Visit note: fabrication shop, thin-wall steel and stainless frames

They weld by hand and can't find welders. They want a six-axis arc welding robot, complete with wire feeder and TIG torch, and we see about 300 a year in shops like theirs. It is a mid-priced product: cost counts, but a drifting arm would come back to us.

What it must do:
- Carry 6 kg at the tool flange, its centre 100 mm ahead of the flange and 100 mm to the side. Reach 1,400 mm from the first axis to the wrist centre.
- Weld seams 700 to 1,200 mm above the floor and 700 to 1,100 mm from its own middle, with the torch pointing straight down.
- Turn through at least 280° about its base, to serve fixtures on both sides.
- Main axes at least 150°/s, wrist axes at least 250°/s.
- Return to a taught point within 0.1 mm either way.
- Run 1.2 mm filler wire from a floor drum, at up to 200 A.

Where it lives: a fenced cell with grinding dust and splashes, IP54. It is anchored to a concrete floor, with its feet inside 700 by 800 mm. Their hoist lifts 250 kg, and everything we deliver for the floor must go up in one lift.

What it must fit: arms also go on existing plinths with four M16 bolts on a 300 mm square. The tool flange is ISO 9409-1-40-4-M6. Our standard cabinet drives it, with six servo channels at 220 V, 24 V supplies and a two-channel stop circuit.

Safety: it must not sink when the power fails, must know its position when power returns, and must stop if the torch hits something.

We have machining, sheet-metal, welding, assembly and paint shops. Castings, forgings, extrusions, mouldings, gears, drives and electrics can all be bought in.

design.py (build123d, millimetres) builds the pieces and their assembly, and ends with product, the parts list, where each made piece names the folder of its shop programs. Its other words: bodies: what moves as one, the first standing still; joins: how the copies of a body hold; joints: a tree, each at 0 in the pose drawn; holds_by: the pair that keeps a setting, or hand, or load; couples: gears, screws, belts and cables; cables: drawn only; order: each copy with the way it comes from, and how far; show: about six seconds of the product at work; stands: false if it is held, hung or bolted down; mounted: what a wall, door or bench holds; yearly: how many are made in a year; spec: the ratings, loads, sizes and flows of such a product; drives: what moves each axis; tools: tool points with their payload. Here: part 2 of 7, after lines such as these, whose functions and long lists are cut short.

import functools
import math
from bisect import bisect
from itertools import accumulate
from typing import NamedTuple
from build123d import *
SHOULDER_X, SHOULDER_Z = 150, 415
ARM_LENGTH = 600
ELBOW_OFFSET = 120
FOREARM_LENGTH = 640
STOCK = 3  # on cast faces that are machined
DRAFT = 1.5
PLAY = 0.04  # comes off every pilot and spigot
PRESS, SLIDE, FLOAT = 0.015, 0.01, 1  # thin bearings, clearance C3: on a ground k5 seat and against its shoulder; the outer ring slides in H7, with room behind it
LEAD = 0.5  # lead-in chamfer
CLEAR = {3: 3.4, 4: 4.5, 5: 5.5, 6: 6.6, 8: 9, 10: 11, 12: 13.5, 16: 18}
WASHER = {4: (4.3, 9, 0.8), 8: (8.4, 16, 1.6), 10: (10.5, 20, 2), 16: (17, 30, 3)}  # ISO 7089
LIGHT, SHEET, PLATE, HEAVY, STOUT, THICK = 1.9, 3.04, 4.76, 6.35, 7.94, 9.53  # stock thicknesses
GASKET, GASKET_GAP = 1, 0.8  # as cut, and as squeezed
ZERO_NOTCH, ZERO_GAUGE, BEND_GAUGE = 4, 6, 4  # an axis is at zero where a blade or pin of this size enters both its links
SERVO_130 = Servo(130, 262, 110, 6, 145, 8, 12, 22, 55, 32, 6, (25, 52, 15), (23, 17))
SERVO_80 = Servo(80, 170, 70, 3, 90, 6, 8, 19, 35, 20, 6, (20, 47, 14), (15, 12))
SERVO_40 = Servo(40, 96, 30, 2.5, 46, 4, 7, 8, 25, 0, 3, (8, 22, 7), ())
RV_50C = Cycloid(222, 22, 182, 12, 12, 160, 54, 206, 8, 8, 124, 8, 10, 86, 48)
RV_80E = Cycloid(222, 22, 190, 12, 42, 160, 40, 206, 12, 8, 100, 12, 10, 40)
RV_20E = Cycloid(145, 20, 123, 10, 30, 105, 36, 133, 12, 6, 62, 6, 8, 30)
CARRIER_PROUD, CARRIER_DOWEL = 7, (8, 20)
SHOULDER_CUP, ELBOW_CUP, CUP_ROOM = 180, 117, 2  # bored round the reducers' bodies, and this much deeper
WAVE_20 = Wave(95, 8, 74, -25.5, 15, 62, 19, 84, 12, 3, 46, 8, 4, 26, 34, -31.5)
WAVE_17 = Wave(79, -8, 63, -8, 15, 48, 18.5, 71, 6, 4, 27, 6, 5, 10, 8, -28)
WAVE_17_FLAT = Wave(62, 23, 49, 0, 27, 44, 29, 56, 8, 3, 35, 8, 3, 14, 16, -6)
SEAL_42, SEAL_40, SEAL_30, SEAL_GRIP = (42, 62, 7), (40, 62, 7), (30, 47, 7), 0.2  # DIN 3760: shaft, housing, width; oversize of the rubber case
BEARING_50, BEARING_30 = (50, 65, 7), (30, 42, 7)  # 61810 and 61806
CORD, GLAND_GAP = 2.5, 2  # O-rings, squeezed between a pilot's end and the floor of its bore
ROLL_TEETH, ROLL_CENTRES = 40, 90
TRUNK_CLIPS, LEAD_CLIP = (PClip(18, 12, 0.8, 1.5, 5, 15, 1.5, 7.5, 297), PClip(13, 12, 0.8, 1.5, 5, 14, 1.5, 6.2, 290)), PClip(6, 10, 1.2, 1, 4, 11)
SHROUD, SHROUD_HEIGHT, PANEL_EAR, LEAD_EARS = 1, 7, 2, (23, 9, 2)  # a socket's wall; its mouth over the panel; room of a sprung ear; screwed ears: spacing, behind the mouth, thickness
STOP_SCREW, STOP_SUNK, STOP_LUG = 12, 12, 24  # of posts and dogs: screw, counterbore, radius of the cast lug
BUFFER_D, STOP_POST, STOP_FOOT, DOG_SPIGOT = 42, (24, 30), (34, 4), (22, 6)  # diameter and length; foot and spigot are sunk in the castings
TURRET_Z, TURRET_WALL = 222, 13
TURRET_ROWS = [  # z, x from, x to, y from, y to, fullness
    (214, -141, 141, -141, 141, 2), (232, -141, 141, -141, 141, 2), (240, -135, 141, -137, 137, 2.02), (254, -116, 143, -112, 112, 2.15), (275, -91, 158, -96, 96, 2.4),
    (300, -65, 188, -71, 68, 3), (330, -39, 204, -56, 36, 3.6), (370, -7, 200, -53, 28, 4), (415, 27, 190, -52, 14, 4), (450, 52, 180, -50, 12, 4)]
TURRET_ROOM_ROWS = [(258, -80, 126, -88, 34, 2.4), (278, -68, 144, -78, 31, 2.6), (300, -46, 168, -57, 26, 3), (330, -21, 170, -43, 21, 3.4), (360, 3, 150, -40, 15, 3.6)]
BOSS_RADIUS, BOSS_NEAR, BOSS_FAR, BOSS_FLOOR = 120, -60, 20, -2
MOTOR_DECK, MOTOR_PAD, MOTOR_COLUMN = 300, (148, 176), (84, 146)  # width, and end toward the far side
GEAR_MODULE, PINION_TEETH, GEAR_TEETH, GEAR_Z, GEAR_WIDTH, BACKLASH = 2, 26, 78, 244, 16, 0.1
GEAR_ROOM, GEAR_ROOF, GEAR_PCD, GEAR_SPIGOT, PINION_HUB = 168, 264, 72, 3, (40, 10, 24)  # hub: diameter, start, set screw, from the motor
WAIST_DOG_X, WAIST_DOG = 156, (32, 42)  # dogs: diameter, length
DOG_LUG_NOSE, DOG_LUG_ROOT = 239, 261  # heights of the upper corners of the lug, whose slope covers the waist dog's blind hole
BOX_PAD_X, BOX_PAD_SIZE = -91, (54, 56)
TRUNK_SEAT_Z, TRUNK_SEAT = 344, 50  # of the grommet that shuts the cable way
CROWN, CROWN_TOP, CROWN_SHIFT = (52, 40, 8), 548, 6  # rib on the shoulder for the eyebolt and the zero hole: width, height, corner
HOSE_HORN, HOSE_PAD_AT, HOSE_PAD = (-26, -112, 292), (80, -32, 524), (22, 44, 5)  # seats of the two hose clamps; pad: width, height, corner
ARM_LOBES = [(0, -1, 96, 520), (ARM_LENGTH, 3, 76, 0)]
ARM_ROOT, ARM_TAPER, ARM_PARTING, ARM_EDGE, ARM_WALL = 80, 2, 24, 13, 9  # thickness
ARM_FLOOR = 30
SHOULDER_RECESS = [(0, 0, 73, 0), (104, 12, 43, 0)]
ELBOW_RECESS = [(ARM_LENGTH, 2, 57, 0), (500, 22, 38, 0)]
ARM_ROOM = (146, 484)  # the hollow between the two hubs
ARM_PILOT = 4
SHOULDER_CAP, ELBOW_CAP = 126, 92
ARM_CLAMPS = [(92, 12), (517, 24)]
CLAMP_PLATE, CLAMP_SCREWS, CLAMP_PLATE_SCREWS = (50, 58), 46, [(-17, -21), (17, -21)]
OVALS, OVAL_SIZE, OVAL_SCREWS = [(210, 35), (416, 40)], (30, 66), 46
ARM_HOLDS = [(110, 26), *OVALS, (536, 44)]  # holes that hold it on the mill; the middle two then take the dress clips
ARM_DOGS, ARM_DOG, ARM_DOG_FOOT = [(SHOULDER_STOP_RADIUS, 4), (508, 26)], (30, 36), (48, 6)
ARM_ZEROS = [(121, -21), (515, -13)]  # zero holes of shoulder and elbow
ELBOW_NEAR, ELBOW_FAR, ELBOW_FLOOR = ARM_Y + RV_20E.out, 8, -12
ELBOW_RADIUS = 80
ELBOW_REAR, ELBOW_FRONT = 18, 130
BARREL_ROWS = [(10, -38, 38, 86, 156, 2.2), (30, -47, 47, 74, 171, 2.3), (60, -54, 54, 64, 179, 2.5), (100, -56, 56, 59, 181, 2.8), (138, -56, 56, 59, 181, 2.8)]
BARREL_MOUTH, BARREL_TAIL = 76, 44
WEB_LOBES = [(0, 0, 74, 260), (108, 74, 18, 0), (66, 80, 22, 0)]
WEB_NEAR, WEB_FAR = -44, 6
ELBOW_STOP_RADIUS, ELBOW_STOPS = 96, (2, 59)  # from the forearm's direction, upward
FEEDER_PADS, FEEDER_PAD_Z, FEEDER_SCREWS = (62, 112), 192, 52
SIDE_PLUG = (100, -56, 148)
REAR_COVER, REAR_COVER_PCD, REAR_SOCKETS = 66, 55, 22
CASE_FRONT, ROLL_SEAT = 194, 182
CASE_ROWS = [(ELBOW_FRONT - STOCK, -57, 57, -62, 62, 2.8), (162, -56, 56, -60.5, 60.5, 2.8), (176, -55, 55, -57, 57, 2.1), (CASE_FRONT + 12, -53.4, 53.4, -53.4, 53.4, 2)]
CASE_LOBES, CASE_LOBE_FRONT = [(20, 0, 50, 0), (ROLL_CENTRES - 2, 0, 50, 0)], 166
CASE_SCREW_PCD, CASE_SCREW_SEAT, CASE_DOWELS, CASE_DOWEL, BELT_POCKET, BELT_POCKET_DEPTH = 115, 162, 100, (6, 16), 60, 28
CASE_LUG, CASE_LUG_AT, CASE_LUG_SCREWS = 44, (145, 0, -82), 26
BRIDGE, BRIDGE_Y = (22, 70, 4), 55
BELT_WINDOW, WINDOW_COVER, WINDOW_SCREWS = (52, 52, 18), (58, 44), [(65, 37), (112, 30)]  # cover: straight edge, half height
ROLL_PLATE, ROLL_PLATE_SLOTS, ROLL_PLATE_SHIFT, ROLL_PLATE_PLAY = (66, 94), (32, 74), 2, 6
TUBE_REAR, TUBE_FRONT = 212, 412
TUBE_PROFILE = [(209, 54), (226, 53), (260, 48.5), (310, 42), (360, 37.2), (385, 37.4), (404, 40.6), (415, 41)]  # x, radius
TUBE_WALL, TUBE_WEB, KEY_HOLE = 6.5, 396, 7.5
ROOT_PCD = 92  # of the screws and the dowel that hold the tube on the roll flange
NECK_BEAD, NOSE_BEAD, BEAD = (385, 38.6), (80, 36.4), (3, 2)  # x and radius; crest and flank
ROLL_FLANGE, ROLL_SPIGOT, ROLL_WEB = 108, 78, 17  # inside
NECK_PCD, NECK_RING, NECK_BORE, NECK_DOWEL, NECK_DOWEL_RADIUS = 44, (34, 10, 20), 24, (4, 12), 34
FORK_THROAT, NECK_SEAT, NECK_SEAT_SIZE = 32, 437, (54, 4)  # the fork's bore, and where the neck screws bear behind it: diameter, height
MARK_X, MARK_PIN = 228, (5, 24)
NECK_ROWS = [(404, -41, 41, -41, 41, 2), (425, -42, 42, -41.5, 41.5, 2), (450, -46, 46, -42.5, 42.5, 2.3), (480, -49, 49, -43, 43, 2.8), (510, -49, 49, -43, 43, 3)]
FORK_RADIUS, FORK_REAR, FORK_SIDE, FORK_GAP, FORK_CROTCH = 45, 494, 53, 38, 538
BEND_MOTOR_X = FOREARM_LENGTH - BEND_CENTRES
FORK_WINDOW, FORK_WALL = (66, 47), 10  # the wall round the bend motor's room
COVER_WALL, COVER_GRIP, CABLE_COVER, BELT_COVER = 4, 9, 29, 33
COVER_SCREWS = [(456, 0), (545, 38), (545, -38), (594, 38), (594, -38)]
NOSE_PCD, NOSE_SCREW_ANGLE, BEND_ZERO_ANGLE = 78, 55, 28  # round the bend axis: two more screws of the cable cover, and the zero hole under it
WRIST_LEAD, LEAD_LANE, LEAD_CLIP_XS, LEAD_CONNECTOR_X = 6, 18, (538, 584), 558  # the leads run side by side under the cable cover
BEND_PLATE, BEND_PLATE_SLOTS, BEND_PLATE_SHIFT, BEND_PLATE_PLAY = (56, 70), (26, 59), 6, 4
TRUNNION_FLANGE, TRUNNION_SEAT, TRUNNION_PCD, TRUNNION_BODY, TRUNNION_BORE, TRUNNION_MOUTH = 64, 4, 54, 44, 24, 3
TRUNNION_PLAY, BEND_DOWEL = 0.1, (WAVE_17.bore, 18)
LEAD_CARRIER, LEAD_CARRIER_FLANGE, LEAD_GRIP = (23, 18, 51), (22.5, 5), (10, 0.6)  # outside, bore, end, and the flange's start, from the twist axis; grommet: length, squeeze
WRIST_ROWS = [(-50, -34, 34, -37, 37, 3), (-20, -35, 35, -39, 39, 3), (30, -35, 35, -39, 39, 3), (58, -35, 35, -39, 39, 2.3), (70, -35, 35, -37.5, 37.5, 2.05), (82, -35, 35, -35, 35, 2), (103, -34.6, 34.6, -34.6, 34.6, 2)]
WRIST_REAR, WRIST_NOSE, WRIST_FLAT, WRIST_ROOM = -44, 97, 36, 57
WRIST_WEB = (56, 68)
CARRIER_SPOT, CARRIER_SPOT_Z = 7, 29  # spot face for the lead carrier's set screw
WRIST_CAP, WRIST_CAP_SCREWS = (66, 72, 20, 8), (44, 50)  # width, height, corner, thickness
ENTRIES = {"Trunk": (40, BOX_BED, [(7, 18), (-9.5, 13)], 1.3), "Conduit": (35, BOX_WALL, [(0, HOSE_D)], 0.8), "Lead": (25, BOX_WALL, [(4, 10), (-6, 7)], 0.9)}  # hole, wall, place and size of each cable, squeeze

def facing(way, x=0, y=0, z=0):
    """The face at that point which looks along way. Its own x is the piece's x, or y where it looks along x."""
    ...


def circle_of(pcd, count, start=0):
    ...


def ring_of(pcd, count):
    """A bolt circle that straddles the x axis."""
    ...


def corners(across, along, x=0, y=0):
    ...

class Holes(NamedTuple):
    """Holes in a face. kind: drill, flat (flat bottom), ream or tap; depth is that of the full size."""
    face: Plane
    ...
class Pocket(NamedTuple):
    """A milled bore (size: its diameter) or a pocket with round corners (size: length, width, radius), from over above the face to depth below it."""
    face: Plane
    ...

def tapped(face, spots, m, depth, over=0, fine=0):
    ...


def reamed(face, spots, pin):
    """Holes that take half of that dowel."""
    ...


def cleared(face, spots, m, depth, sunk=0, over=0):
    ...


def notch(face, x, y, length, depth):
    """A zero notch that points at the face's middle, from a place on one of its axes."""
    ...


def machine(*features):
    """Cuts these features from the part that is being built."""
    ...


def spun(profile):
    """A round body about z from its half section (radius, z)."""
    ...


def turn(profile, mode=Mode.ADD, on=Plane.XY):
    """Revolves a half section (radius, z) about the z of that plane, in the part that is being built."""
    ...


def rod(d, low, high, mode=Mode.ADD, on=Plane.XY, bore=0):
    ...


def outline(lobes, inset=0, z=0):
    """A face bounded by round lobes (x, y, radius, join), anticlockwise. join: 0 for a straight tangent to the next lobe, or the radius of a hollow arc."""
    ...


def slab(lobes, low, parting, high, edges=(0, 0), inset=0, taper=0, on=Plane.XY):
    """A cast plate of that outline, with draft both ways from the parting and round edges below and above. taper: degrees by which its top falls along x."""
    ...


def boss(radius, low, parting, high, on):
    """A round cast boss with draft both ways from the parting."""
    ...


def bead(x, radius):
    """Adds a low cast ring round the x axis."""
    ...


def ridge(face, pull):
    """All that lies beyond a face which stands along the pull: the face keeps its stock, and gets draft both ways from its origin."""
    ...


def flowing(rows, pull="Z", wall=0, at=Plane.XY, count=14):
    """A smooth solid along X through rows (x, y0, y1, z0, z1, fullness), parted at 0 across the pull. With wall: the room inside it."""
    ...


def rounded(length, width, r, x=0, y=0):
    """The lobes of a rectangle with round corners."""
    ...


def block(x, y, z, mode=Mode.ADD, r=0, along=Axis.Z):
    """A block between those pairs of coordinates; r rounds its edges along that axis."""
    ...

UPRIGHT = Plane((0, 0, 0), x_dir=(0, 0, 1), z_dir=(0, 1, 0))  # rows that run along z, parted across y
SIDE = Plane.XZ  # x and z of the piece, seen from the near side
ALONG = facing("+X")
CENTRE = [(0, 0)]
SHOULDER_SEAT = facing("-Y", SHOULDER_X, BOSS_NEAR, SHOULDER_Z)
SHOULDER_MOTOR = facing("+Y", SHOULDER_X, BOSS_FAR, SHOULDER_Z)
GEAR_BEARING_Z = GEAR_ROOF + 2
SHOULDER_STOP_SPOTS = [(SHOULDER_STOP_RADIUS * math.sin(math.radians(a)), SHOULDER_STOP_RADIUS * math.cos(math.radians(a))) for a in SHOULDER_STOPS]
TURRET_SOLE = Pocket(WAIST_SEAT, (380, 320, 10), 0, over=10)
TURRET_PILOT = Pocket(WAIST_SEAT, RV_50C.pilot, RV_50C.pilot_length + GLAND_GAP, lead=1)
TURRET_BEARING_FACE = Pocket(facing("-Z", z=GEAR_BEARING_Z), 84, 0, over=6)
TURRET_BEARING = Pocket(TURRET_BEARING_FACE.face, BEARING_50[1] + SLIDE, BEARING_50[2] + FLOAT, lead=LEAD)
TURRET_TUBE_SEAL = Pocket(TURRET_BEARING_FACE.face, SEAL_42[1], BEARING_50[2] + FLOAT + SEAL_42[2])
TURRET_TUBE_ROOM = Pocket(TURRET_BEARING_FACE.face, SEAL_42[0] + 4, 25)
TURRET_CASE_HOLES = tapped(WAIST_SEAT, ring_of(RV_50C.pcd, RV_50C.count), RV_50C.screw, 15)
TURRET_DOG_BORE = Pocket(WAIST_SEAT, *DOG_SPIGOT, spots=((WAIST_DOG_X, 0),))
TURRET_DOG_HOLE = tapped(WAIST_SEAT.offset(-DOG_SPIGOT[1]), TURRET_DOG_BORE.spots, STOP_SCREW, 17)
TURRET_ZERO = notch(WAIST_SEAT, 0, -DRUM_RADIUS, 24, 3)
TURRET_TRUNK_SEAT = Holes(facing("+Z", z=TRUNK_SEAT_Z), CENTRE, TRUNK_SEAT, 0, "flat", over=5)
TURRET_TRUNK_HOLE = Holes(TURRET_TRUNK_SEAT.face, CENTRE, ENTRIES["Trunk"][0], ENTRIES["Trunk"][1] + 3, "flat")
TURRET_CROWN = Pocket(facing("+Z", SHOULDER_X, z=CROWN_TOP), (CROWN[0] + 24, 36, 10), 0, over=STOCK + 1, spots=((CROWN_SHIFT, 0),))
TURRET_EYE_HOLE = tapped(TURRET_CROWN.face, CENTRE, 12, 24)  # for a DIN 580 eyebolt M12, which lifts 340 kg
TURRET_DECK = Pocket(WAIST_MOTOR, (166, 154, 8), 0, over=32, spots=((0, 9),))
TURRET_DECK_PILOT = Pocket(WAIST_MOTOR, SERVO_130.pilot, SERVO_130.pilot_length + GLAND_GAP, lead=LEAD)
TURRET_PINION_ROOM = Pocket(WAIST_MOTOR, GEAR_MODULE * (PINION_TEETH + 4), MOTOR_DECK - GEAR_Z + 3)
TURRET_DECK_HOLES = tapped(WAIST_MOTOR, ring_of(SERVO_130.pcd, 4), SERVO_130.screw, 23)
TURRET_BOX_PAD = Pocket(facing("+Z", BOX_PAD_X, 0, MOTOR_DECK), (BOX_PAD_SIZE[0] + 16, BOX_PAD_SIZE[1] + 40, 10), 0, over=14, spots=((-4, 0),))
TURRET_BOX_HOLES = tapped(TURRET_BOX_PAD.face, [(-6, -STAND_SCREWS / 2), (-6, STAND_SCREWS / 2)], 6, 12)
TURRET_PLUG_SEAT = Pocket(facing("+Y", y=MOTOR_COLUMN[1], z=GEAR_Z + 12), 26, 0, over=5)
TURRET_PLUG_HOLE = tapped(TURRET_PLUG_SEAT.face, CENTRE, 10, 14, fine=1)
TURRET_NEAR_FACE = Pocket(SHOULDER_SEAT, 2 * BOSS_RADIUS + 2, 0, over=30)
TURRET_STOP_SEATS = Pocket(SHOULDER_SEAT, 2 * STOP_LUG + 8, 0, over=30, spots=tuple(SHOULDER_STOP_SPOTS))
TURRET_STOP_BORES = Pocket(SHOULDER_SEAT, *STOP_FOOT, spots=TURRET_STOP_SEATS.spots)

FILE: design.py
TURRET_SHOULDER_PILOT = Pocket(SHOULDER_SEAT, RV_80E.pilot, RV_80E.pilot_length + GLAND_GAP, lead=1)
TURRET_SHOULDER_HOLES = tapped(SHOULDER_SEAT, ring_of(RV_80E.pcd, RV_80E.count), RV_80E.screw, 16)
TURRET_CUP = Pocket(SHOULDER_SEAT, SHOULDER_CUP, RV_80E.depth + CUP_ROOM)
TURRET_STOP_HOLES = tapped(SHOULDER_SEAT.offset(-STOP_FOOT[1]), SHOULDER_STOP_SPOTS, STOP_SCREW, 21)
TURRET_ZERO_HOLE = Holes(SHOULDER_SEAT.offset(-2), [(-ARM_ZEROS[0][1], ARM_ZEROS[0][0])], ZERO_GAUGE, 10, "ream")
TURRET_FAR_FACE = Pocket(SHOULDER_MOTOR, 184, 0, over=30)
TURRET_FAR_PILOT = Pocket(SHOULDER_MOTOR, SERVO_130.pilot, SERVO_130.pilot_length + GLAND_GAP, lead=LEAD)
TURRET_FAR_SEAL = Pocket(SHOULDER_MOTOR, SEAL_40[1], 18)
TURRET_FAR_BORE = Pocket(SHOULDER_MOTOR, 52, BOSS_FAR - BOSS_FLOOR + 2)
TURRET_FAR_HOLES = tapped(SHOULDER_MOTOR, ring_of(SERVO_130.pcd, 4), SERVO_130.screw, 15)
TURRET_GREASE_HOLES = tapped(SHOULDER_MOTOR, [(0, -78), (0, 78)], 10, 24, fine=1)
TURRET_HORN_SEAT = Pocket(facing("-Y", *HOSE_HORN), 44, 0, over=STOCK + 1)
TURRET_HOSE_PAD = Pocket(facing("+Z", *HOSE_PAD_AT), (HOSE_PAD[0] + 4, 84, 10), 0, over=STOCK + 1)
TURRET_HOSE_HOLES = [tapped(seat.face, seat.spots, 6, 11) for seat in (TURRET_HORN_SEAT, TURRET_HOSE_PAD)]


@functools.cache
def turret_skin():
    shoulder = SIDE.shift_origin((SHOULDER_X, 0, SHOULDER_Z))
    with BuildPart() as skin:
        add(flowing(TURRET_ROWS, at=UPRIGHT, count=22))
        add(slab(rounded(MOTOR_PAD[0], 31, 9, 0, MOTOR_DECK - 7.5), -MOTOR_PAD[1], 0, 0, (4, 0), on=SIDE))
        add(slab(rounded(MOTOR_COLUMN[0] + 8, 64, 18, 0, GEAR_Z + 14), -MOTOR_COLUMN[1] - STOCK, 0, 0, (8, 0), on=SIDE))
        add(slab(rounded(BOX_PAD_SIZE[0], 62, 8, BOX_PAD_X, MOTOR_DECK - 26), -BOX_PAD_SIZE[1] / 2, 0, BOX_PAD_SIZE[1] / 2, (4, 4), on=SIDE))
        with BuildPart() as hub:
            add(boss(BOSS_RADIUS + 1, -BOSS_FAR + 1, 0, -BOSS_NEAR + STOCK, shoulder))
            fillet(hub.edges().filter_by(GeomType.CIRCLE).sort_by(Axis.Y)[-1], 8)
            turn([(0, 0), (96, 0), (88, -BOSS_FAR - STOCK), (0, -BOSS_FAR - STOCK)], on=shoulder)
        for x, z in SHOULDER_STOP_SPOTS:
            add(slab([(x, z, STOP_LUG, 0), (0.8 * x, 0.8 * z, STOP_LUG + 2, 0)], 0, 0, -BOSS_NEAR + STOCK - 1, on=shoulder))
        add(slab(rounded(*CROWN, SHOULDER_X + CROWN_SHIFT, CROWN_TOP + STOCK - CROWN[1] / 2), -17, 0, -BOSS_NEAR - 2, (3, 3), on=SIDE))
        add(slab(rounded(TRUNK_SEAT + 10, 30, 5, 0, TRUNK_SEAT_Z + STOCK - 14), -31, 0, 36, (4, 4), on=SIDE))
        add(boss(17.5, 0, 0, STOCK - HOSE_HORN[1], SIDE.shift_origin((HOSE_HORN[0], 0, HOSE_HORN[2]))))
        add(slab(rounded(*HOSE_PAD, HOSE_PAD_AT[0], HOSE_PAD_AT[2] + STOCK - HOSE_PAD[1] / 2), 0, 0, -BOSS_NEAR - 6, (0, 3), on=SIDE))
        add(slab([(WAIST_DOG_X + 8, 214, 9, 0), (WAIST_DOG_X + 8, DOG_LUG_NOSE, 9, 0), (134, DOG_LUG_ROOT, 9, 0), (120, 214, 9, 0)], -19, 0, 19, (5, 5), on=SIDE))
        add(ridge(facing("-Z", z=TURRET_Z - 6), (0, 1, 0)), mode=Mode.SUBTRACT)
        turn([(0, -BOSS_FLOOR), (84, -BOSS_FLOOR), (86.5, -BOSS_FLOOR + 3), (88.2, -BOSS_NEAR + 4), (89.2, 100), (0, 100)], Mode.SUBTRACT, shoulder)  # the shoulder reducer's cup
    return skin.part


@functools.cache
def turret_core():
    """The gear room, the hollow of the column and the cable way through both."""
    r, wall, collar, well = GEAR_ROOM / 2, TURRET_WALL, TRUNK_SEAT_Z - ENTRIES["Trunk"][1], TRUNK_SEAT / 2 + 1
    with BuildPart() as core:
        add(flowing(TURRET_ROOM_ROWS, at=UPRIGHT, count=8))
        turn([(0, TURRET_Z), (r + wall, TURRET_Z), (r + wall, GEAR_ROOF + 5), (r + 5, GEAR_ROOF + wall), (52, GEAR_ROOF + wall), (42, GEAR_ROOF + 24), (0, GEAR_ROOF + 24)], Mode.SUBTRACT)
        rod(RV_80E.pcd + 20, -100, 100, Mode.SUBTRACT, SIDE.shift_origin((SHOULDER_X, 0, SHOULDER_Z)))
        rod(TRUNK_SEAT + 2 * wall, collar, SHOULDER_Z, Mode.SUBTRACT)
        turn([(0, 180), (88, 180), (88, TURRET_Z + 8), (r + 1, TURRET_Z + 11), (r, GEAR_ROOF - 4), (r - 4, GEAR_ROOF), (27, GEAR_ROOF), (19.5, GEAR_ROOF + 12), (19.5, collar - 24), (23, collar - 12), (23, collar), (17, collar),
              (17, TRUNK_SEAT_Z + STOCK), (well, TRUNK_SEAT_Z + STOCK), (well, 490), (0, 490)])
        block((-well - 8, 18), (-18, well + 10), (TRUNK_SEAT_Z + STOCK, 490), r=6)  # water runs off the grommet's seat
    return core.part


def make_turret():
    with BuildPart() as turret:
        add(turret_skin())
        add(turret_core(), mode=Mode.SUBTRACT)
        machine(TURRET_SOLE, TURRET_PILOT, TURRET_BEARING_FACE, TURRET_BEARING, TURRET_TUBE_SEAL, TURRET_TUBE_ROOM, TURRET_CASE_HOLES, TURRET_DOG_BORE, TURRET_DOG_HOLE, TURRET_ZERO)
        machine(TURRET_DECK, TURRET_DECK_PILOT, TURRET_PINION_ROOM, TURRET_DECK_HOLES, TURRET_BOX_PAD, TURRET_BOX_HOLES, TURRET_TRUNK_SEAT, TURRET_TRUNK_HOLE, TURRET_CROWN, TURRET_EYE_HOLE)
        machine(TURRET_NEAR_FACE, TURRET_STOP_SEATS, TURRET_SHOULDER_PILOT, TURRET_CUP, TURRET_SHOULDER_HOLES, TURRET_STOP_BORES, TURRET_STOP_HOLES, TURRET_ZERO_HOLE, TURRET_HORN_SEAT, TURRET_HOSE_PAD, *TURRET_HOSE_HOLES)
        machine(TURRET_FAR_FACE, TURRET_FAR_PILOT, TURRET_FAR_SEAL, TURRET_FAR_BORE, TURRET_FAR_HOLES, TURRET_GREASE_HOLES, TURRET_PLUG_SEAT, TURRET_PLUG_HOLE)
    return turret.part


# ================================================================ lower arm
def arm_face(x):
    """Height of the arm's outer face."""
    return ARM_ROOT - x * math.tan(math.radians(ARM_TAPER))


ARM_HUBS = ((0, RV_80E), (ARM_LENGTH, RV_20E))
ARM_HUB_FACES = [Pocket(facing("-Z", x, z=-ARM_PILOT), unit.carrier + 36, 0, over=STOCK + 1) for x, unit in ARM_HUBS]
ARM_PILOTS = [Pocket(face.face, unit.carrier, ARM_PILOT, lead=LEAD) for face, (x, unit) in zip(ARM_HUB_FACES, ARM_HUBS)]
ARM_DOWEL_HOLES = [reamed(facing("-Z", x), [(unit.out_pcd / 2, 0)], CARRIER_DOWEL) for x, unit in ARM_HUBS]
ARM_DOG_SEATS = Pocket(facing("-Z", z=STOCK), ARM_DOG_FOOT[0] + 2, 0, over=8, spots=tuple((x, -y) for x, y in ARM_DOGS))
ARM_DOG_BORES = Pocket(ARM_DOG_SEATS.face, *DOG_SPIGOT, spots=ARM_DOG_SEATS.spots)
ARM_DOG_HOLES = tapped(ARM_DOG_SEATS.face.offset(-DOG_SPIGOT[1]), ARM_DOG_SEATS.spots, STOP_SCREW, 28)
ARM_ZERO_HOLES = Holes(facing("-Z", z=1), [(x, -y) for x, y in ARM_ZEROS], ZERO_GAUGE, ARM_FLOOR + 4, "ream", over=1)
ARM_CAP_SEATS = [Pocket(facing("+Z", x, z=ARM_FLOOR), d + 2, 0, over=8) for (x, unit), d in zip(ARM_HUBS, (SHOULDER_CAP, ELBOW_CAP))]
# The carriers' screws bear on hardened washers, at 150 MPa: 12 x 32 kN hold 2,900 N m at the shoulder, 6 x 21 kN hold 590 N m at the elbow
ARM_HUB_HOLES = [Holes(seat.face, ring_of(unit.out_pcd, unit.out_count), CLEAR[unit.out_screw], ARM_FLOOR + 1, sink=(WASHER[unit.out_screw][1] + 1, unit.out_screw + 3)) for seat, (x, unit) in zip(ARM_CAP_SEATS, ARM_HUBS)]
ARM_CAP_HOLES = [tapped(seat.face, spots, 4, 9) for seat, spots in zip(ARM_CAP_SEATS, (circle_of(SHOULDER_CAP - 12, 4), circle_of(ELBOW_CAP - 12, 3)))]
ARM_CLAMP_SEATS = Pocket(facing("+Z", z=ARM_FLOOR), (CLAMP_PLATE[0] + 2, CLAMP_PLATE[1] + 2, 10), 0, over=8, spots=tuple(ARM_CLAMPS))
CLAMP_SPOTS = [(0, -CLAMP_SCREWS / 2), (0, CLAMP_SCREWS / 2)]
ARM_CLAMP_HOLES = tapped(ARM_CLAMP_SEATS.face, [(x + u, y + v) for x, y in ARM_CLAMPS for u, v in CLAMP_SPOTS + CLAMP_PLATE_SCREWS], 5, 13)
OVAL_FACES = [facing("+Z", x, y, round(arm_face(x) - 1.5, 1)) for x, y in OVALS]
OVAL_SPOTS = [(0, -OVAL_SCREWS / 2), (0, OVAL_SCREWS / 2)]
ARM_OVAL_SEATS = [Pocket(face, (OVAL_SIZE[0] + 1, OVAL_SIZE[1] + 1, OVAL_SIZE[0] / 2 + 0.5), 0, over=4) for face in OVAL_FACES]
ARM_OVAL_WINDOWS = [Pocket(face, (16, 30, 8), ARM_WALL + 2) for face in OVAL_FACES]  # the conduit is drawn through from here
ARM_TOOLING_HOLES = cleared(facing("-Z", z=1), [(x, -y) for x, y in ARM_HOLDS], 8, ARM_ROOT, over=1)
ARM_OVAL_HOLES = [tapped(face, OVAL_SPOTS, 5, ARM_WALL + 2) for face in OVAL_FACES]


@functools.cache
def arm_skin():
    with BuildPart() as skin:
        add(slab(ARM_LOBES, 1, ARM_PARTING, ARM_ROOT, (6, ARM_EDGE), taper=ARM_TAPER))
        for x, unit in ARM_HUBS:
            add(boss(unit.carrier / 2 + 8, -ARM_PILOT - STOCK, 8, 8, Plane.XY.shift_origin((x, 0, 0))))
    return skin.part


@functools.cache
def arm_core():
    """The hollow of the beam, with the two recesses through which the conduit goes in and out."""
    with BuildPart() as core:
        add(slab(ARM_LOBES, 1 + ARM_WALL, ARM_PARTING, ARM_ROOT - ARM_WALL, (5, 6), ARM_WALL, ARM_TAPER))
        with BuildSketch(SIDE):
            Polygon((ARM_ROOM[0] + 20, 0), (ARM_ROOM[1] - 20, 0), (ARM_ROOM[1], ARM_FLOOR + 4), (ARM_ROOM[1] + 4, 90), (ARM_ROOM[0] - 36, 90), (ARM_ROOM[0] - 22, ARM_FLOOR + 4), (ARM_ROOM[0], ARM_FLOOR + 3), align=None)
        extrude(amount=120, both=True, mode=Mode.INTERSECT)
        for lobes in (SHOULDER_RECESS, ELBOW_RECESS):
            add(slab(lobes, ARM_FLOOR + 2, ARM_ROOT + 2, ARM_ROOT + 30, (5, 0)))
    return core.part


def make_lower_arm():
    with BuildPart() as arm:
        add(arm_skin())
        add(arm_core(), mode=Mode.SUBTRACT)
        machine(*ARM_HUB_FACES, *ARM_PILOTS, *ARM_DOWEL_HOLES, ARM_DOG_SEATS, ARM_DOG_BORES, ARM_DOG_HOLES, ARM_ZERO_HOLES, ARM_TOOLING_HOLES)
        machine(*ARM_CAP_SEATS, ARM_CLAMP_SEATS, *ARM_HUB_HOLES, *ARM_CAP_HOLES, ARM_CLAMP_HOLES, *ARM_OVAL_SEATS, *ARM_OVAL_WINDOWS, *ARM_OVAL_HOLES)
    return arm.part


# ================================================================ elbow housing
ELBOW_SEAT = facing("-Y", y=ELBOW_NEAR)
ELBOW_MOTOR = facing("+Y", y=ELBOW_FAR)
ELBOW_MOUTH = facing("+X", ELBOW_FRONT, z=ELBOW_OFFSET)
ELBOW_TAIL = facing("-X", ELBOW_REAR, z=ELBOW_OFFSET)
ELBOW_STOP_SPOTS = [circle_of(2 * ELBOW_STOP_RADIUS, 1, a)[0] for a in ELBOW_STOPS]
ELBOW_NEAR_FACE = Pocket(ELBOW_SEAT, (260, 260, 10), 0, over=STOCK + 1)
ELBOW_PILOT = Pocket(ELBOW_SEAT, RV_20E.pilot, RV_20E.pilot_length + GLAND_GAP, lead=1)
ELBOW_CASE_HOLES = tapped(ELBOW_SEAT, ring_of(RV_20E.pcd, RV_20E.count), RV_20E.screw, 16)
ELBOW_ROOM = Pocket(ELBOW_SEAT, ELBOW_CUP, RV_20E.depth + CUP_ROOM)
ELBOW_STOP_BORES = Pocket(ELBOW_SEAT, *STOP_FOOT, spots=tuple(ELBOW_STOP_SPOTS))
ELBOW_STOP_HOLES = tapped(ELBOW_SEAT.offset(-STOP_FOOT[1]), ELBOW_STOP_SPOTS, STOP_SCREW, 26)
ELBOW_ZERO_HOLE = Holes(ELBOW_SEAT, [(-ARM_ZEROS[1][1], ARM_ZEROS[1][0] - ARM_LENGTH)], ZERO_GAUGE, 10, "ream")
ELBOW_PLUG_SEAT = Pocket(facing("-Y", *SIDE_PLUG), 24, 0, over=6)
ELBOW_PLUG_HOLE = tapped(ELBOW_PLUG_SEAT.face, CENTRE, 10, 28, fine=1)
ELBOW_FAR_FACE = Pocket(ELBOW_MOTOR, 120, 0, over=40)
ELBOW_FAR_PILOT = Pocket(ELBOW_MOTOR, SERVO_80.pilot, SERVO_80.pilot_length + GLAND_GAP, lead=LEAD)
ELBOW_FAR_SEAL = Pocket(ELBOW_MOTOR, SEAL_30[1], 14)
ELBOW_FAR_BORE = Pocket(ELBOW_MOTOR, 40, ELBOW_FAR - ELBOW_FLOOR + 2)
ELBOW_FAR_HOLES = tapped(ELBOW_MOTOR, ring_of(SERVO_80.pcd, 4), SERVO_80.screw, 14)
ELBOW_GREASE_HOLES = tapped(ELBOW_MOTOR, [(-49, 0), (49, 0)], 10, 22, fine=1)
ELBOW_FRONT_FACE = Pocket(ELBOW_MOUTH, (140, 170, 10), 0, over=10)
ELBOW_DOWEL_HOLES = reamed(ELBOW_MOUTH, circle_of(CASE_DOWELS, 2, 90), CASE_DOWEL)
ELBOW_FRONT_HOLES = tapped(ELBOW_MOUTH, ring_of(CASE_SCREW_PCD, 4), 6, 15)
ELBOW_REAR_FACE = Pocket(ELBOW_TAIL, (100, 82, 10), 0, over=10, spots=((0, -5),))
ELBOW_REAR_HOLES = tapped(ELBOW_TAIL, ring_of(REAR_COVER_PCD, 4), 4, 9)
ELBOW_TOP_FACE = Pocket(facing("+Z", sum(FEEDER_PADS) / 2, z=FEEDER_PAD_Z), (100, 100, 10), 0, over=8)
ELBOW_TOP_HOLES = tapped(facing("+Z", z=FEEDER_PAD_Z), [(x, y * FEEDER_SCREWS / 2) for x in FEEDER_PADS for y in (-1, 1)], 6, 12)


@functools.cache
def elbow_skin():
    with BuildPart() as skin:
        add(flowing(BARREL_ROWS, "Y", count=10))
        add(ridge(ELBOW_MOUTH.offset(5), (0, 1, 0)), mode=Mode.SUBTRACT)
        add(ridge(ELBOW_TAIL.offset(4), (0, 1, 0)), mode=Mode.SUBTRACT)
        with BuildPart():
            for x in FEEDER_PADS:
                add(slab(rounded(22, 40, 5, x, FEEDER_PAD_Z - 12), -38, 0, 38, (4, 4), on=SIDE))
            add(ridge(facing("+Z", z=FEEDER_PAD_Z + 4), (0, 1, 0)), mode=Mode.SUBTRACT)
        add(slab(WEB_LOBES, -WEB_FAR, 0, -WEB_NEAR, (3, 10), on=SIDE))
        add(boss(ELBOW_RADIUS + 1, -ELBOW_FAR - STOCK, 0, -ELBOW_NEAR + STOCK, SIDE))
        for (x, z), r in zip(ELBOW_STOP_SPOTS + ELBOW_ZERO_HOLE.spots, (STOP_LUG, STOP_LUG, 10)):
            add(slab([(x, z, r, 0), (0.72 * x, 0.72 * z, r + 2, 0)], 0, 0, -ELBOW_NEAR + STOCK - 1, on=SIDE))
        add(boss(15, 20, 20, -SIDE_PLUG[1] + STOCK, SIDE.shift_origin((SIDE_PLUG[0], 0, SIDE_PLUG[2]))))
        turn([(0, -ELBOW_FLOOR), (53, -ELBOW_FLOOR), (55, -ELBOW_FLOOR + 2), (56.5, -ELBOW_NEAR + 4), (57, 80), (0, 80)], Mode.SUBTRACT, SIDE)  # the elbow reducer's cup
    return skin.part


@functools.cache
def elbow_core():
    """The cable room in the barrel."""
    tail, mouth = BARREL_TAIL / 2, BARREL_MOUTH / 2
    return facing("+X", z=ELBOW_OFFSET) * spun([(0, -16), (tail, -16), (tail, 32), (38, 48), (45, 76), (46, 104), (mouth, 114), (mouth, 170), (0, 170)])


def make_elbow_housing():
    with BuildPart() as housing:
        add(elbow_skin())
        add(elbow_core(), mode=Mode.SUBTRACT)
        machine(ELBOW_NEAR_FACE, ELBOW_PILOT, ELBOW_ROOM, ELBOW_CASE_HOLES, ELBOW_STOP_BORES, ELBOW_STOP_HOLES, ELBOW_ZERO_HOLE, ELBOW_PLUG_SEAT, ELBOW_PLUG_HOLE)
        machine(ELBOW_FAR_FACE, ELBOW_FAR_PILOT, ELBOW_FAR_SEAL, ELBOW_FAR_BORE, ELBOW_FAR_HOLES, ELBOW_GREASE_HOLES)
        machine(ELBOW_FRONT_FACE, ELBOW_DOWEL_HOLES, ELBOW_FRONT_HOLES, ELBOW_REAR_FACE, ELBOW_REAR_HOLES, ELBOW_TOP_FACE, ELBOW_TOP_HOLES)
    return housing.part


# ================================================================ roll case
CASE_REAR = facing("-X", ELBOW_FRONT)
CASE_MOUTH = facing("+X", CASE_FRONT)
ROLL_UNIT = facing("+X", ROLL_SEAT)
CASE_REAR_FACE = Pocket(CASE_REAR, (230, 180, 10), 0, over=STOCK + 1, spots=((36, 12),))
CASE_DOWEL_HOLES = reamed(CASE_REAR, ELBOW_DOWEL_HOLES.spots, CASE_DOWEL)
CASE_BELT_ROOM = Pocket(CASE_REAR, (ROLL_CENTRES + BELT_POCKET, BELT_POCKET, BELT_POCKET / 2), BELT_POCKET_DEPTH, spots=((ROLL_CENTRES / 2, 0),))
CASE_PLATE_HOLES = tapped(CASE_REAR, corners(*ROLL_PLATE_SLOTS, ROLL_CENTRES), 5, 12)
CASE_BRIDGE_SEAT = Pocket(CASE_REAR, BRIDGE, SHEET + 0.06, spots=((BRIDGE_Y, 0),))
CASE_FRONT_FACE = Pocket(CASE_MOUTH, (130, 130, 10), 0, over=STOCK + 1)
CASE_RECESS = Pocket(CASE_MOUTH, WAVE_20.flange + 2, CASE_FRONT - ROLL_SEAT)
CASE_PILOT = Pocket(ROLL_UNIT, WAVE_20.body, 28, lead=LEAD)
CASE_ZERO = notch(CASE_MOUTH, ROLL_FLANGE / 2 + 3, 0, 12, 4)
CASE_UNIT_HOLES = tapped(ROLL_UNIT, ring_of(WAVE_20.pcd, WAVE_20.count), WAVE_20.screw, 10)
CASE_SCREW_HOLES = cleared(CASE_MOUTH, ELBOW_FRONT_HOLES.spots, 6, CASE_FRONT - ELBOW_FRONT + 1, CASE_FRONT - CASE_SCREW_SEAT)
CASE_LUG_FACE = Pocket(facing("-Z", *CASE_LUG_AT), (56, CASE_LUG + 24, 10), 0, over=6)
CASE_LUG_HOLES = tapped(CASE_LUG_FACE.face, [(0, -CASE_LUG_SCREWS / 2), (0, CASE_LUG_SCREWS / 2)], 5, 12)
CASE_LOBE = facing("+X", CASE_LOBE_FRONT)
CASE_WINDOW_FACE = Pocket(CASE_LOBE, (90, 116, 10), 0, over=STOCK + 1, spots=((WINDOW_COVER[0] + 44.5, 0),))
CASE_WINDOW = Pocket(CASE_LOBE, BELT_WINDOW, CASE_LOBE_FRONT - ELBOW_FRONT - BELT_POCKET_DEPTH + 1, spots=((ROLL_CENTRES, 0),))  # the belt is seen, slipped on and gauged here
CASE_WINDOW_HOLES = tapped(CASE_LOBE, [(y, side * z) for y, z in WINDOW_SCREWS for side in (-1, 1)], 4, 9)


@functools.cache
def roll_case_skin():
    rear = ELBOW_FRONT - STOCK
    with BuildPart() as case:
        add(flowing(CASE_ROWS, "X", count=11))
        split(bisect_by=CASE_MOUTH.offset(STOCK), keep=Keep.BOTTOM)
        add(slab(CASE_LOBES, rear, rear, CASE_LOBE_FRONT + STOCK, (0, 8), on=ALONG))
        add(slab(rounded(CASE_LUG, 36, 6, 0, CASE_LUG_AT[2] + 15), rear, rear, ELBOW_FRONT + 28, (0, 4), on=ALONG))
        turn([(0, ELBOW_FRONT + 20), (33, ELBOW_FRONT + 20), (34.2, CASE_FRONT + STOCK), (0, CASE_FRONT + STOCK)], Mode.SUBTRACT, ALONG)
    return case.part


def roll_case_core():
    """The belt's room."""
    rear, r = ELBOW_FRONT - STOCK, BELT_POCKET / 2 - STOCK
    return slab([(0, 0, r, 0), (ROLL_CENTRES, 0, r, 0)], rear - 20, rear, ELBOW_FRONT + BELT_POCKET_DEPTH - STOCK, (0, 3), on=ALONG)


def make_roll_case():
    with BuildPart() as case:
        add(roll_case_skin())
        add(roll_case_core(), mode=Mode.SUBTRACT)
        machine(CASE_REAR_FACE, CASE_DOWEL_HOLES, CASE_BELT_ROOM, CASE_BRIDGE_SEAT, CASE_PLATE_HOLES, CASE_LUG_FACE, CASE_LUG_HOLES)
        machine(CASE_FRONT_FACE, CASE_RECESS, CASE_PILOT, CASE_UNIT_HOLES, CASE_SCREW_HOLES, CASE_ZERO, CASE_WINDOW_FACE, CASE_WINDOW, CASE_WINDOW_HOLES)
    return case.part


# ================================================================ forearm tube
ROLL_OUTPUT = ROLL_SEAT + WAVE_20.out
ROLL_SPIGOT_END = ROLL_OUTPUT + ROLL_WEB
TUBE_ROOT = facing("-X", TUBE_REAR)
TUBE_END = facing("+X", TUBE_FRONT)
TUBE_ROOT_FACE = Pocket(TUBE_ROOT, (130, 130, 10), 0, over=8)
TUBE_ROOT_PILOT = Pocket(TUBE_ROOT, ROLL_SPIGOT, ROLL_SPIGOT_END - TUBE_REAR + 1, lead=1)
TUBE_END_FACE = Pocket(TUBE_END, (110, 110, 10), 0, over=8)

TUBE_END_PILOT = Pocket(TUBE_END, NECK_RING[0], NECK_RING[1] / 2 + 0.2, lead=LEAD)
TUBE_NECK_HOLES = tapped(TUBE_END, circle_of(NECK_PCD, 8), 5, TUBE_FRONT - TUBE_WEB + 2)
TUBE_KEY_HOLES = Holes(TUBE_END, ring_of(WAVE_20.out_pcd, WAVE_20.out_count), KEY_HOLE, TUBE_FRONT - TUBE_WEB + 1)  # the roll flange's screws and their 200 mm key go in here
TUBE_DOWEL_HOLE = reamed(TUBE_END, [(NECK_DOWEL_RADIUS, 0)], NECK_DOWEL)
# The elbow's peak torque puts 235 N m on the root, 1.3 kN on the worst screw; drawn to 8 kN each, the eight keep the face shut up to 1,300 N m
TUBE_ROOT_HOLES = tapped(TUBE_ROOT, ring_of(ROOT_PCD, 8), 6, 17)
TUBE_ROOT_DOWEL_HOLE = reamed(TUBE_ROOT, [(ROOT_PCD / 2, 0)], NECK_DOWEL)
TUBE_MARK_HOLE = Holes(facing("-Z", MARK_X, z=-53), CENTRE, MARK_PIN[0], 7.5, over=1)


@functools.cache
def tube_skin():
    (x0, r0), (x1, r1) = TUBE_PROFILE[0], TUBE_PROFILE[-1]
    with BuildPart() as skin:
        with BuildSketch():
            with BuildLine():
                Spline(*TUBE_PROFILE, tangents=[(1, 0), (1, 0)])
                Polyline((x1, r1), (x1 + 3, r1), (x1 + 3, 0), (x0 - 3, 0), (x0 - 3, r0), (x0, r0))
            make_face()
        revolve(axis=Axis.X)
        bead(*NECK_BEAD)
        add(ridge(TUBE_ROOT.offset(4), (0, 0, 1)), mode=Mode.SUBTRACT)
        add(ridge(TUBE_END.offset(4), (0, 0, 1)), mode=Mode.SUBTRACT)
    return skin.part


@functools.cache
def tube_core():
    mouth, neck = ROLL_SPIGOT / 2 - STOCK, NECK_BORE / 2
    wall = [(r - TUBE_WALL, x) for x, r in TUBE_PROFILE[3:6]]
    return ALONG * spun([(0, 170), (mouth, 170), (mouth, 270), *wall, (wall[-1][0], TUBE_WEB - 4), (wall[-1][0] - 1.2, TUBE_WEB - 1.2), (wall[-1][0] - 4, TUBE_WEB), (neck, TUBE_WEB), (neck, 445), (0, 445)])


def make_forearm_tube():
    with BuildPart() as tube:
        add(tube_skin())
        add(tube_core(), mode=Mode.SUBTRACT)
        machine(TUBE_ROOT_FACE, TUBE_ROOT_PILOT, TUBE_ROOT_HOLES, TUBE_ROOT_DOWEL_HOLE, TUBE_END_FACE, TUBE_END_PILOT, TUBE_NECK_HOLES, TUBE_KEY_HOLES, TUBE_DOWEL_HOLE, TUBE_MARK_HOLE)
    return tube.part


# ================================================================ wrist fork
FORK_LOBES = [(FORK_REAR, 0, FORK_RADIUS, 0), (FOREARM_LENGTH, 0, FORK_RADIUS, 0)]
FORK_ROOT = facing("-X", TUBE_FRONT)
FORK_FAR, FORK_NEAR = facing("+Y", y=FORK_SIDE), facing("-Y", y=-FORK_SIDE)
FORK_ROOT_FACE = Pocket(FORK_ROOT, (110, 110, 10), 0, over=10)
FORK_ROOT_PILOT = TUBE_END_PILOT._replace(face=FORK_ROOT)
FORK_DOWEL_HOLE = TUBE_DOWEL_HOLE._replace(face=FORK_ROOT)
FORK_ROOT_BORE = Pocket(FORK_ROOT, FORK_THROAT, NECK_SEAT - TUBE_FRONT + STOCK)
FORK_ROOT_HOLES = cleared(FORK_ROOT, TUBE_NECK_HOLES.spots, 5, FORK_ROOT_BORE.depth)
FORK_SCREW_SEAT = Pocket(facing("+X", NECK_SEAT), NECK_SEAT_SIZE[0], 0, over=NECK_SEAT_SIZE[1])  # the neck screws are reached through the windows, with the bend motor out
FORK_SIDES = [Pocket(side, (270, 110, 10), 0, over=8, spots=(((FORK_REAR + FOREARM_LENGTH) / 2, 0),)) for side in (FORK_FAR, FORK_NEAR)]
NOSE_SPOTS = [(x + FOREARM_LENGTH, y) for angle in (-NOSE_SCREW_ANGLE, NOSE_SCREW_ANGLE, BEND_ZERO_ANGLE) for x, y in circle_of(NOSE_PCD, 1, angle)]
COVER_SPOTS = {BELT_COVER: (COVER_SCREWS, []), CABLE_COVER: (COVER_SCREWS + NOSE_SPOTS[:2], NOSE_SPOTS[2:])}  # screws, and pads that seal a hole
FORK_COVER_HOLES = [tapped(side, screws, 3, 8) for side, (screws, pads) in zip((FORK_FAR, FORK_NEAR), COVER_SPOTS.values())]
LEAD_CLIP_SPOTS = [(LEAD_CLIP_XS[0], LEAD_LANE), *((x, -LEAD_LANE) for x in LEAD_CLIP_XS)]  # the bend motor's lead, and the twist motor's on both sides of its connector
FORK_CLIP_HOLES = tapped(FORK_NEAR, [(x, z - math.copysign(LEAD_CLIP.screw, z)) for x, z in LEAD_CLIP_SPOTS], LEAD_CLIP.m, 9)
FORK_CONNECTOR_HOLES = tapped(FORK_NEAR, [(LEAD_CONNECTOR_X + LEAD_EARS[1], lane + side * LEAD_EARS[0] / 2) for lane in (LEAD_LANE, -LEAD_LANE) for side in (-1, 1)], 3, 8)
FORK_ZERO_HOLE = Holes(FORK_NEAR, NOSE_SPOTS[2:], BEND_GAUGE, FORK_SIDE - FORK_GAP + 1, "ream")
FORK_UNIT_BORE = Pocket(FORK_FAR, WAVE_17.body, FORK_SIDE - FORK_GAP + 1, lead=LEAD, spots=((FOREARM_LENGTH, 0),))
FORK_UNIT_HOLES = tapped(FORK_FAR, [(x + FOREARM_LENGTH, y) for x, y in ring_of(WAVE_17.pcd, WAVE_17.count)], WAVE_17.screw, 10)
FORK_PLATE_HOLES = tapped(FORK_FAR, corners(*BEND_PLATE_SLOTS, BEND_MOTOR_X + BEND_PLATE_SHIFT), 4, 9)
FORK_TRUNNION_SEAT = Pocket(FORK_NEAR, TRUNNION_FLANGE + 1, TRUNNION_SEAT, spots=((FOREARM_LENGTH, 0),))
# both bores are finished in one set-up, the trunnion's through the reducer's
FORK_TRUNNION_BORE = Pocket(FORK_NEAR.offset(-TRUNNION_SEAT), TRUNNION_BODY, FORK_SIDE - FORK_GAP - TRUNNION_SEAT + 1, lead=LEAD, spots=((FOREARM_LENGTH, 0),))
FORK_TRUNNION_HOLES = tapped(FORK_TRUNNION_BORE.face, [(x + FOREARM_LENGTH, y) for x, y in ring_of(TRUNNION_PCD, 4)], 4, 13)


@functools.cache
def fork_skin():
    with BuildPart() as skin:
        extrude(SIDE * outline(FORK_LOBES), FORK_SIDE + 6, both=True)
        for side in (FORK_FAR, FORK_NEAR):
            add(ridge(side.offset(4).shift_origin(side.offset(4).origin + Vector(560, 0, 0)), (0, 0, 1)), mode=Mode.SUBTRACT)
        add(flowing(NECK_ROWS, count=8))
        add(ridge(FORK_ROOT.offset(4), (0, 0, 1)), mode=Mode.SUBTRACT)
        gap = rounded(200, 2 * FORK_GAP, 10, FORK_CROTCH + 100)
        for way in (1, -1):  # the gap between the legs opens out from the parting
            extrude(outline(gap), FORK_RADIUS + 1, dir=(0, 0, way), taper=-DRAFT, mode=Mode.SUBTRACT)
    return skin.part


@functools.cache
def fork_core():
    """The bend motor's room, its windows and the cable way from the tube."""
    with BuildPart() as core:
        throat, seat = FORK_THROAT / 2 - STOCK, NECK_SEAT + 2
        turn([(0, 380), (throat, 380), (throat, seat), (27.5, seat), (30, seat + 1), (31, seat + 4), (33, 456), (33, FORK_REAR), (0, FORK_REAR)], on=ALONG)
        with BuildPart() as room:
            extrude(SIDE * outline(FORK_LOBES, FORK_WALL), FORK_GAP, both=True)
            split(bisect_by=facing("+X", FORK_CROTCH - 7), keep=Keep.BOTTOM)
            fillet((room.faces().filter_by(Axis.X) + room.faces().filter_by(Axis.Y)).edges(), 9)
        with BuildSketch(SIDE):
            with Locations((BEND_MOTOR_X, 0)):
                RectangleRounded(*FORK_WINDOW, 6)
        extrude(amount=FORK_SIDE + 30, both=True)
    return core.part


def make_wrist_fork():
    with BuildPart() as fork:
        add(fork_skin())
        add(fork_core(), mode=Mode.SUBTRACT)
        machine(FORK_ROOT_FACE, FORK_ROOT_PILOT, FORK_ROOT_BORE, FORK_SCREW_SEAT, FORK_DOWEL_HOLE, FORK_ROOT_HOLES, *FORK_SIDES, *FORK_COVER_HOLES)
        machine(FORK_UNIT_BORE, FORK_UNIT_HOLES, FORK_PLATE_HOLES, FORK_TRUNNION_SEAT, FORK_TRUNNION_BORE, FORK_TRUNNION_HOLES, FORK_CLIP_HOLES, FORK_CONNECTOR_HOLES, FORK_ZERO_HOLE)
    return fork.part


# ================================================================ wrist body
WRIST_BACK, WRIST_FRONT = facing("-X", WRIST_REAR), facing("+X", WRIST_NOSE)
WRIST_FAR, WRIST_NEAR = facing("+Y", y=WRIST_FLAT), facing("-Y", y=-WRIST_FLAT)
TWIST_MOTOR, TWIST_UNIT = facing("-X", WRIST_WEB[0]), facing("+X", WRIST_WEB[1])
WRIST_OUTPUT_Y = FORK_SIDE - WAVE_17.out
WRIST_BACK_FACE = Pocket(WRIST_BACK, (100, 100, 10), 0, over=8)
WRIST_MOTOR_SEAT = Pocket(TWIST_MOTOR, WRIST_ROOM - 2, 0, over=8)
WRIST_CAP_HOLES = tapped(WRIST_BACK, corners(*WRIST_CAP_SCREWS), 3, 8)
WRIST_FRONT_FACE = Pocket(WRIST_FRONT, (100, 100, 10), 0, over=8)
WRIST_UNIT_BORE = Pocket(WRIST_FRONT, WAVE_17_FLAT.flange, WRIST_NOSE - WRIST_WEB[1], lead=LEAD)
WRIST_MOTOR_BORE = Pocket(TWIST_UNIT, SERVO_40.pilot, WRIST_WEB[1] - WRIST_WEB[0] + 1)
WRIST_UNIT_HOLES = tapped(TWIST_UNIT, ring_of(WAVE_17_FLAT.pcd, WAVE_17_FLAT.count), WAVE_17_FLAT.screw, 8.5)
WRIST_MOTOR_HOLES = cleared(TWIST_UNIT, ring_of(SERVO_40.pcd, 4), SERVO_40.screw, WRIST_WEB[1] - WRIST_WEB[0] + 1, 5)
WRIST_FLATS = [Pocket(side, (80, 80, 10), 0, over=STOCK + 1) for side in (WRIST_FAR, WRIST_NEAR)]
WRIST_OUTPUT_SEAT = Pocket(WRIST_FAR, WAVE_17.output + 1, WRIST_FLAT - WRIST_OUTPUT_Y)
WRIST_OUTPUT_HOLES = cleared(WRIST_FAR, ring_of(WAVE_17.out_pcd, WAVE_17.out_count), WAVE_17.out_screw, 10)
WRIST_BEARING = Pocket(WRIST_NEAR, BEARING_30[1] + SLIDE, WRIST_FLAT - LEAD_CARRIER_FLANGE[0], lead=LEAD)
WRIST_SCREW_SEAT = Pocket(WRIST_NEAR, 39, WRIST_FLAT + WRIST_ROOM / 2 + 0.5)
# a dowel in the reducer's centre bore locates the wrist; its hole is reamed in the set-up that bores the bearing's seat
WRIST_DOWEL_HOLE = Holes(WRIST_NEAR.offset(-WRIST_SCREW_SEAT.depth), CENTRE, BEND_DOWEL[0], 8, "ream")
WRIST_CARRIER_SPOT = Pocket(facing("+Z", y=-LEAD_CARRIER_FLANGE[0] - LEAD_CARRIER_FLANGE[1] / 2, z=CARRIER_SPOT_Z), CARRIER_SPOT, 0, over=8)
WRIST_CARRIER_HOLE = tapped(WRIST_CARRIER_SPOT.face, CENTRE, 4, CARRIER_SPOT_Z - BEARING_30[1] / 2 + 2)
WRIST_ZERO_HOLE = Holes(WRIST_NEAR, circle_of(NOSE_PCD, 1, BEND_ZERO_ANGLE), BEND_GAUGE, 8, "ream")
WRIST_ZERO = notch(WRIST_FRONT, 0, -38, 11, 4)


@functools.cache
def wrist_skin():
    with BuildPart() as skin:
        add(flowing(WRIST_ROWS, "Y", count=18))
        bead(*NOSE_BEAD)
        add(boss(29, -WRIST_FLAT - 2, 0, WRIST_FLAT + 2, SIDE))
        add(ridge(WRIST_BACK.offset(4), (0, 1, 0)), mode=Mode.SUBTRACT)
        add(ridge(WRIST_FRONT.offset(4), (0, 1, 0)), mode=Mode.SUBTRACT)
    return skin.part


@functools.cache
def wrist_core():
    r, (rear, front) = WRIST_ROOM / 2, WRIST_WEB
    return ALONG * spun([(0, -80), (r, -80), (r, rear - 3), (r - 1.5, rear - 2), (12, rear - 2), (12, front + 2), (27, front + 2), (r, front + 4), (r, 130), (0, 130)])


def make_wrist_body():
    with BuildPart() as wrist:
        add(wrist_skin())
        add(wrist_core(), mode=Mode.SUBTRACT)
        machine(WRIST_BACK_FACE, WRIST_MOTOR_SEAT, WRIST_CAP_HOLES, WRIST_FRONT_FACE, WRIST_UNIT_BORE, WRIST_MOTOR_BORE, WRIST_UNIT_HOLES, WRIST_MOTOR_HOLES)
        machine(*WRIST_FLATS, WRIST_OUTPUT_SEAT, WRIST_OUTPUT_HOLES, WRIST_BEARING, WRIST_SCREW_SEAT, WRIST_DOWEL_HOLE, WRIST_CARRIER_SPOT, WRIST_CARRIER_HOLE, WRIST_ZERO_HOLE, WRIST_ZERO)
    return wrist.part


# ================================================================ side covers of the fork, rim on z = 0
def cover_holes(depth):
    return cleared(Plane.XY.offset(depth), COVER_SPOTS[depth][0], 3, depth + 1, depth - COVER_GRIP, over=1)


COVER_RIM = FORK_SIDES[0]._replace(face=facing("-Z"), over=STOCK + 1)


def cover_skin(depth):
    return slab(FORK_LOBES, -2, 0, depth, (0, 7))


def cover_core(depth):
    with BuildPart() as core:
        add(slab(FORK_LOBES, -16, 0, depth - COVER_WALL, (0, 3), COVER_WALL))
        for x, y in sum(COVER_SPOTS[depth], []):
            add(spun([(0, -17), (5.5, -17), (6 + 0.03 * depth, depth), (0, depth)]).moved(Pos(x, y)), mode=Mode.SUBTRACT)
    return core.part


def make_side_cover(depth):
    with BuildPart() as cover:
        add(cover_skin(depth))
        add(cover_core(depth), mode=Mode.SUBTRACT)
        machine(COVER_RIM, cover_holes(depth))
    return cover.part


def make_belt_cover():
    return make_side_cover(BELT_COVER)


def make_cable_cover():
    return make_side_cover(CABLE_COVER)


def make_cover_gasket(depth):
    with BuildPart() as gasket:
        with BuildSketch():
            add(outline(FORK_LOBES))
            add(outline(FORK_LOBES, COVER_WALL), mode=Mode.SUBTRACT)
            with Locations(*sum(COVER_SPOTS[depth], [])):
                Circle(5.5)
            with Locations(*COVER_SPOTS[depth][0]):
                Circle(CLEAR[3] / 2, mode=Mode.SUBTRACT)
        extrude(amount=GASKET)
    return gasket.part


def make_belt_cover_gasket():
    return make_cover_gasket(BELT_COVER)


def make_cable_cover_gasket():
    return make_cover_gasket(CABLE_COVER)


# ================================================================ gears of the waist
PINION_TEETH_AT = (MOTOR_DECK - GEAR_Z - GEAR_WIDTH - 1, MOTOR_DECK - GEAR_Z + 1)
PINION_SET_HOLE = tapped(facing("+X", PINION_HUB[0] / 2, z=PINION_HUB[2]), CENTRE, 5, 8)
GEAR_HOLES = cleared(Plane.XY.offset(GEAR_WIDTH), ring_of(GEAR_PCD, 6), 5, GEAR_WIDTH + 1, 5)
GEAR_SEATS = (BEARING_50[0] + PRESS, RV_50C.bore - PLAY)
GEAR_JOURNAL = (GEAR_BEARING_Z - GEAR_Z, GEAR_BEARING_Z - GEAR_Z + BEARING_50[2])
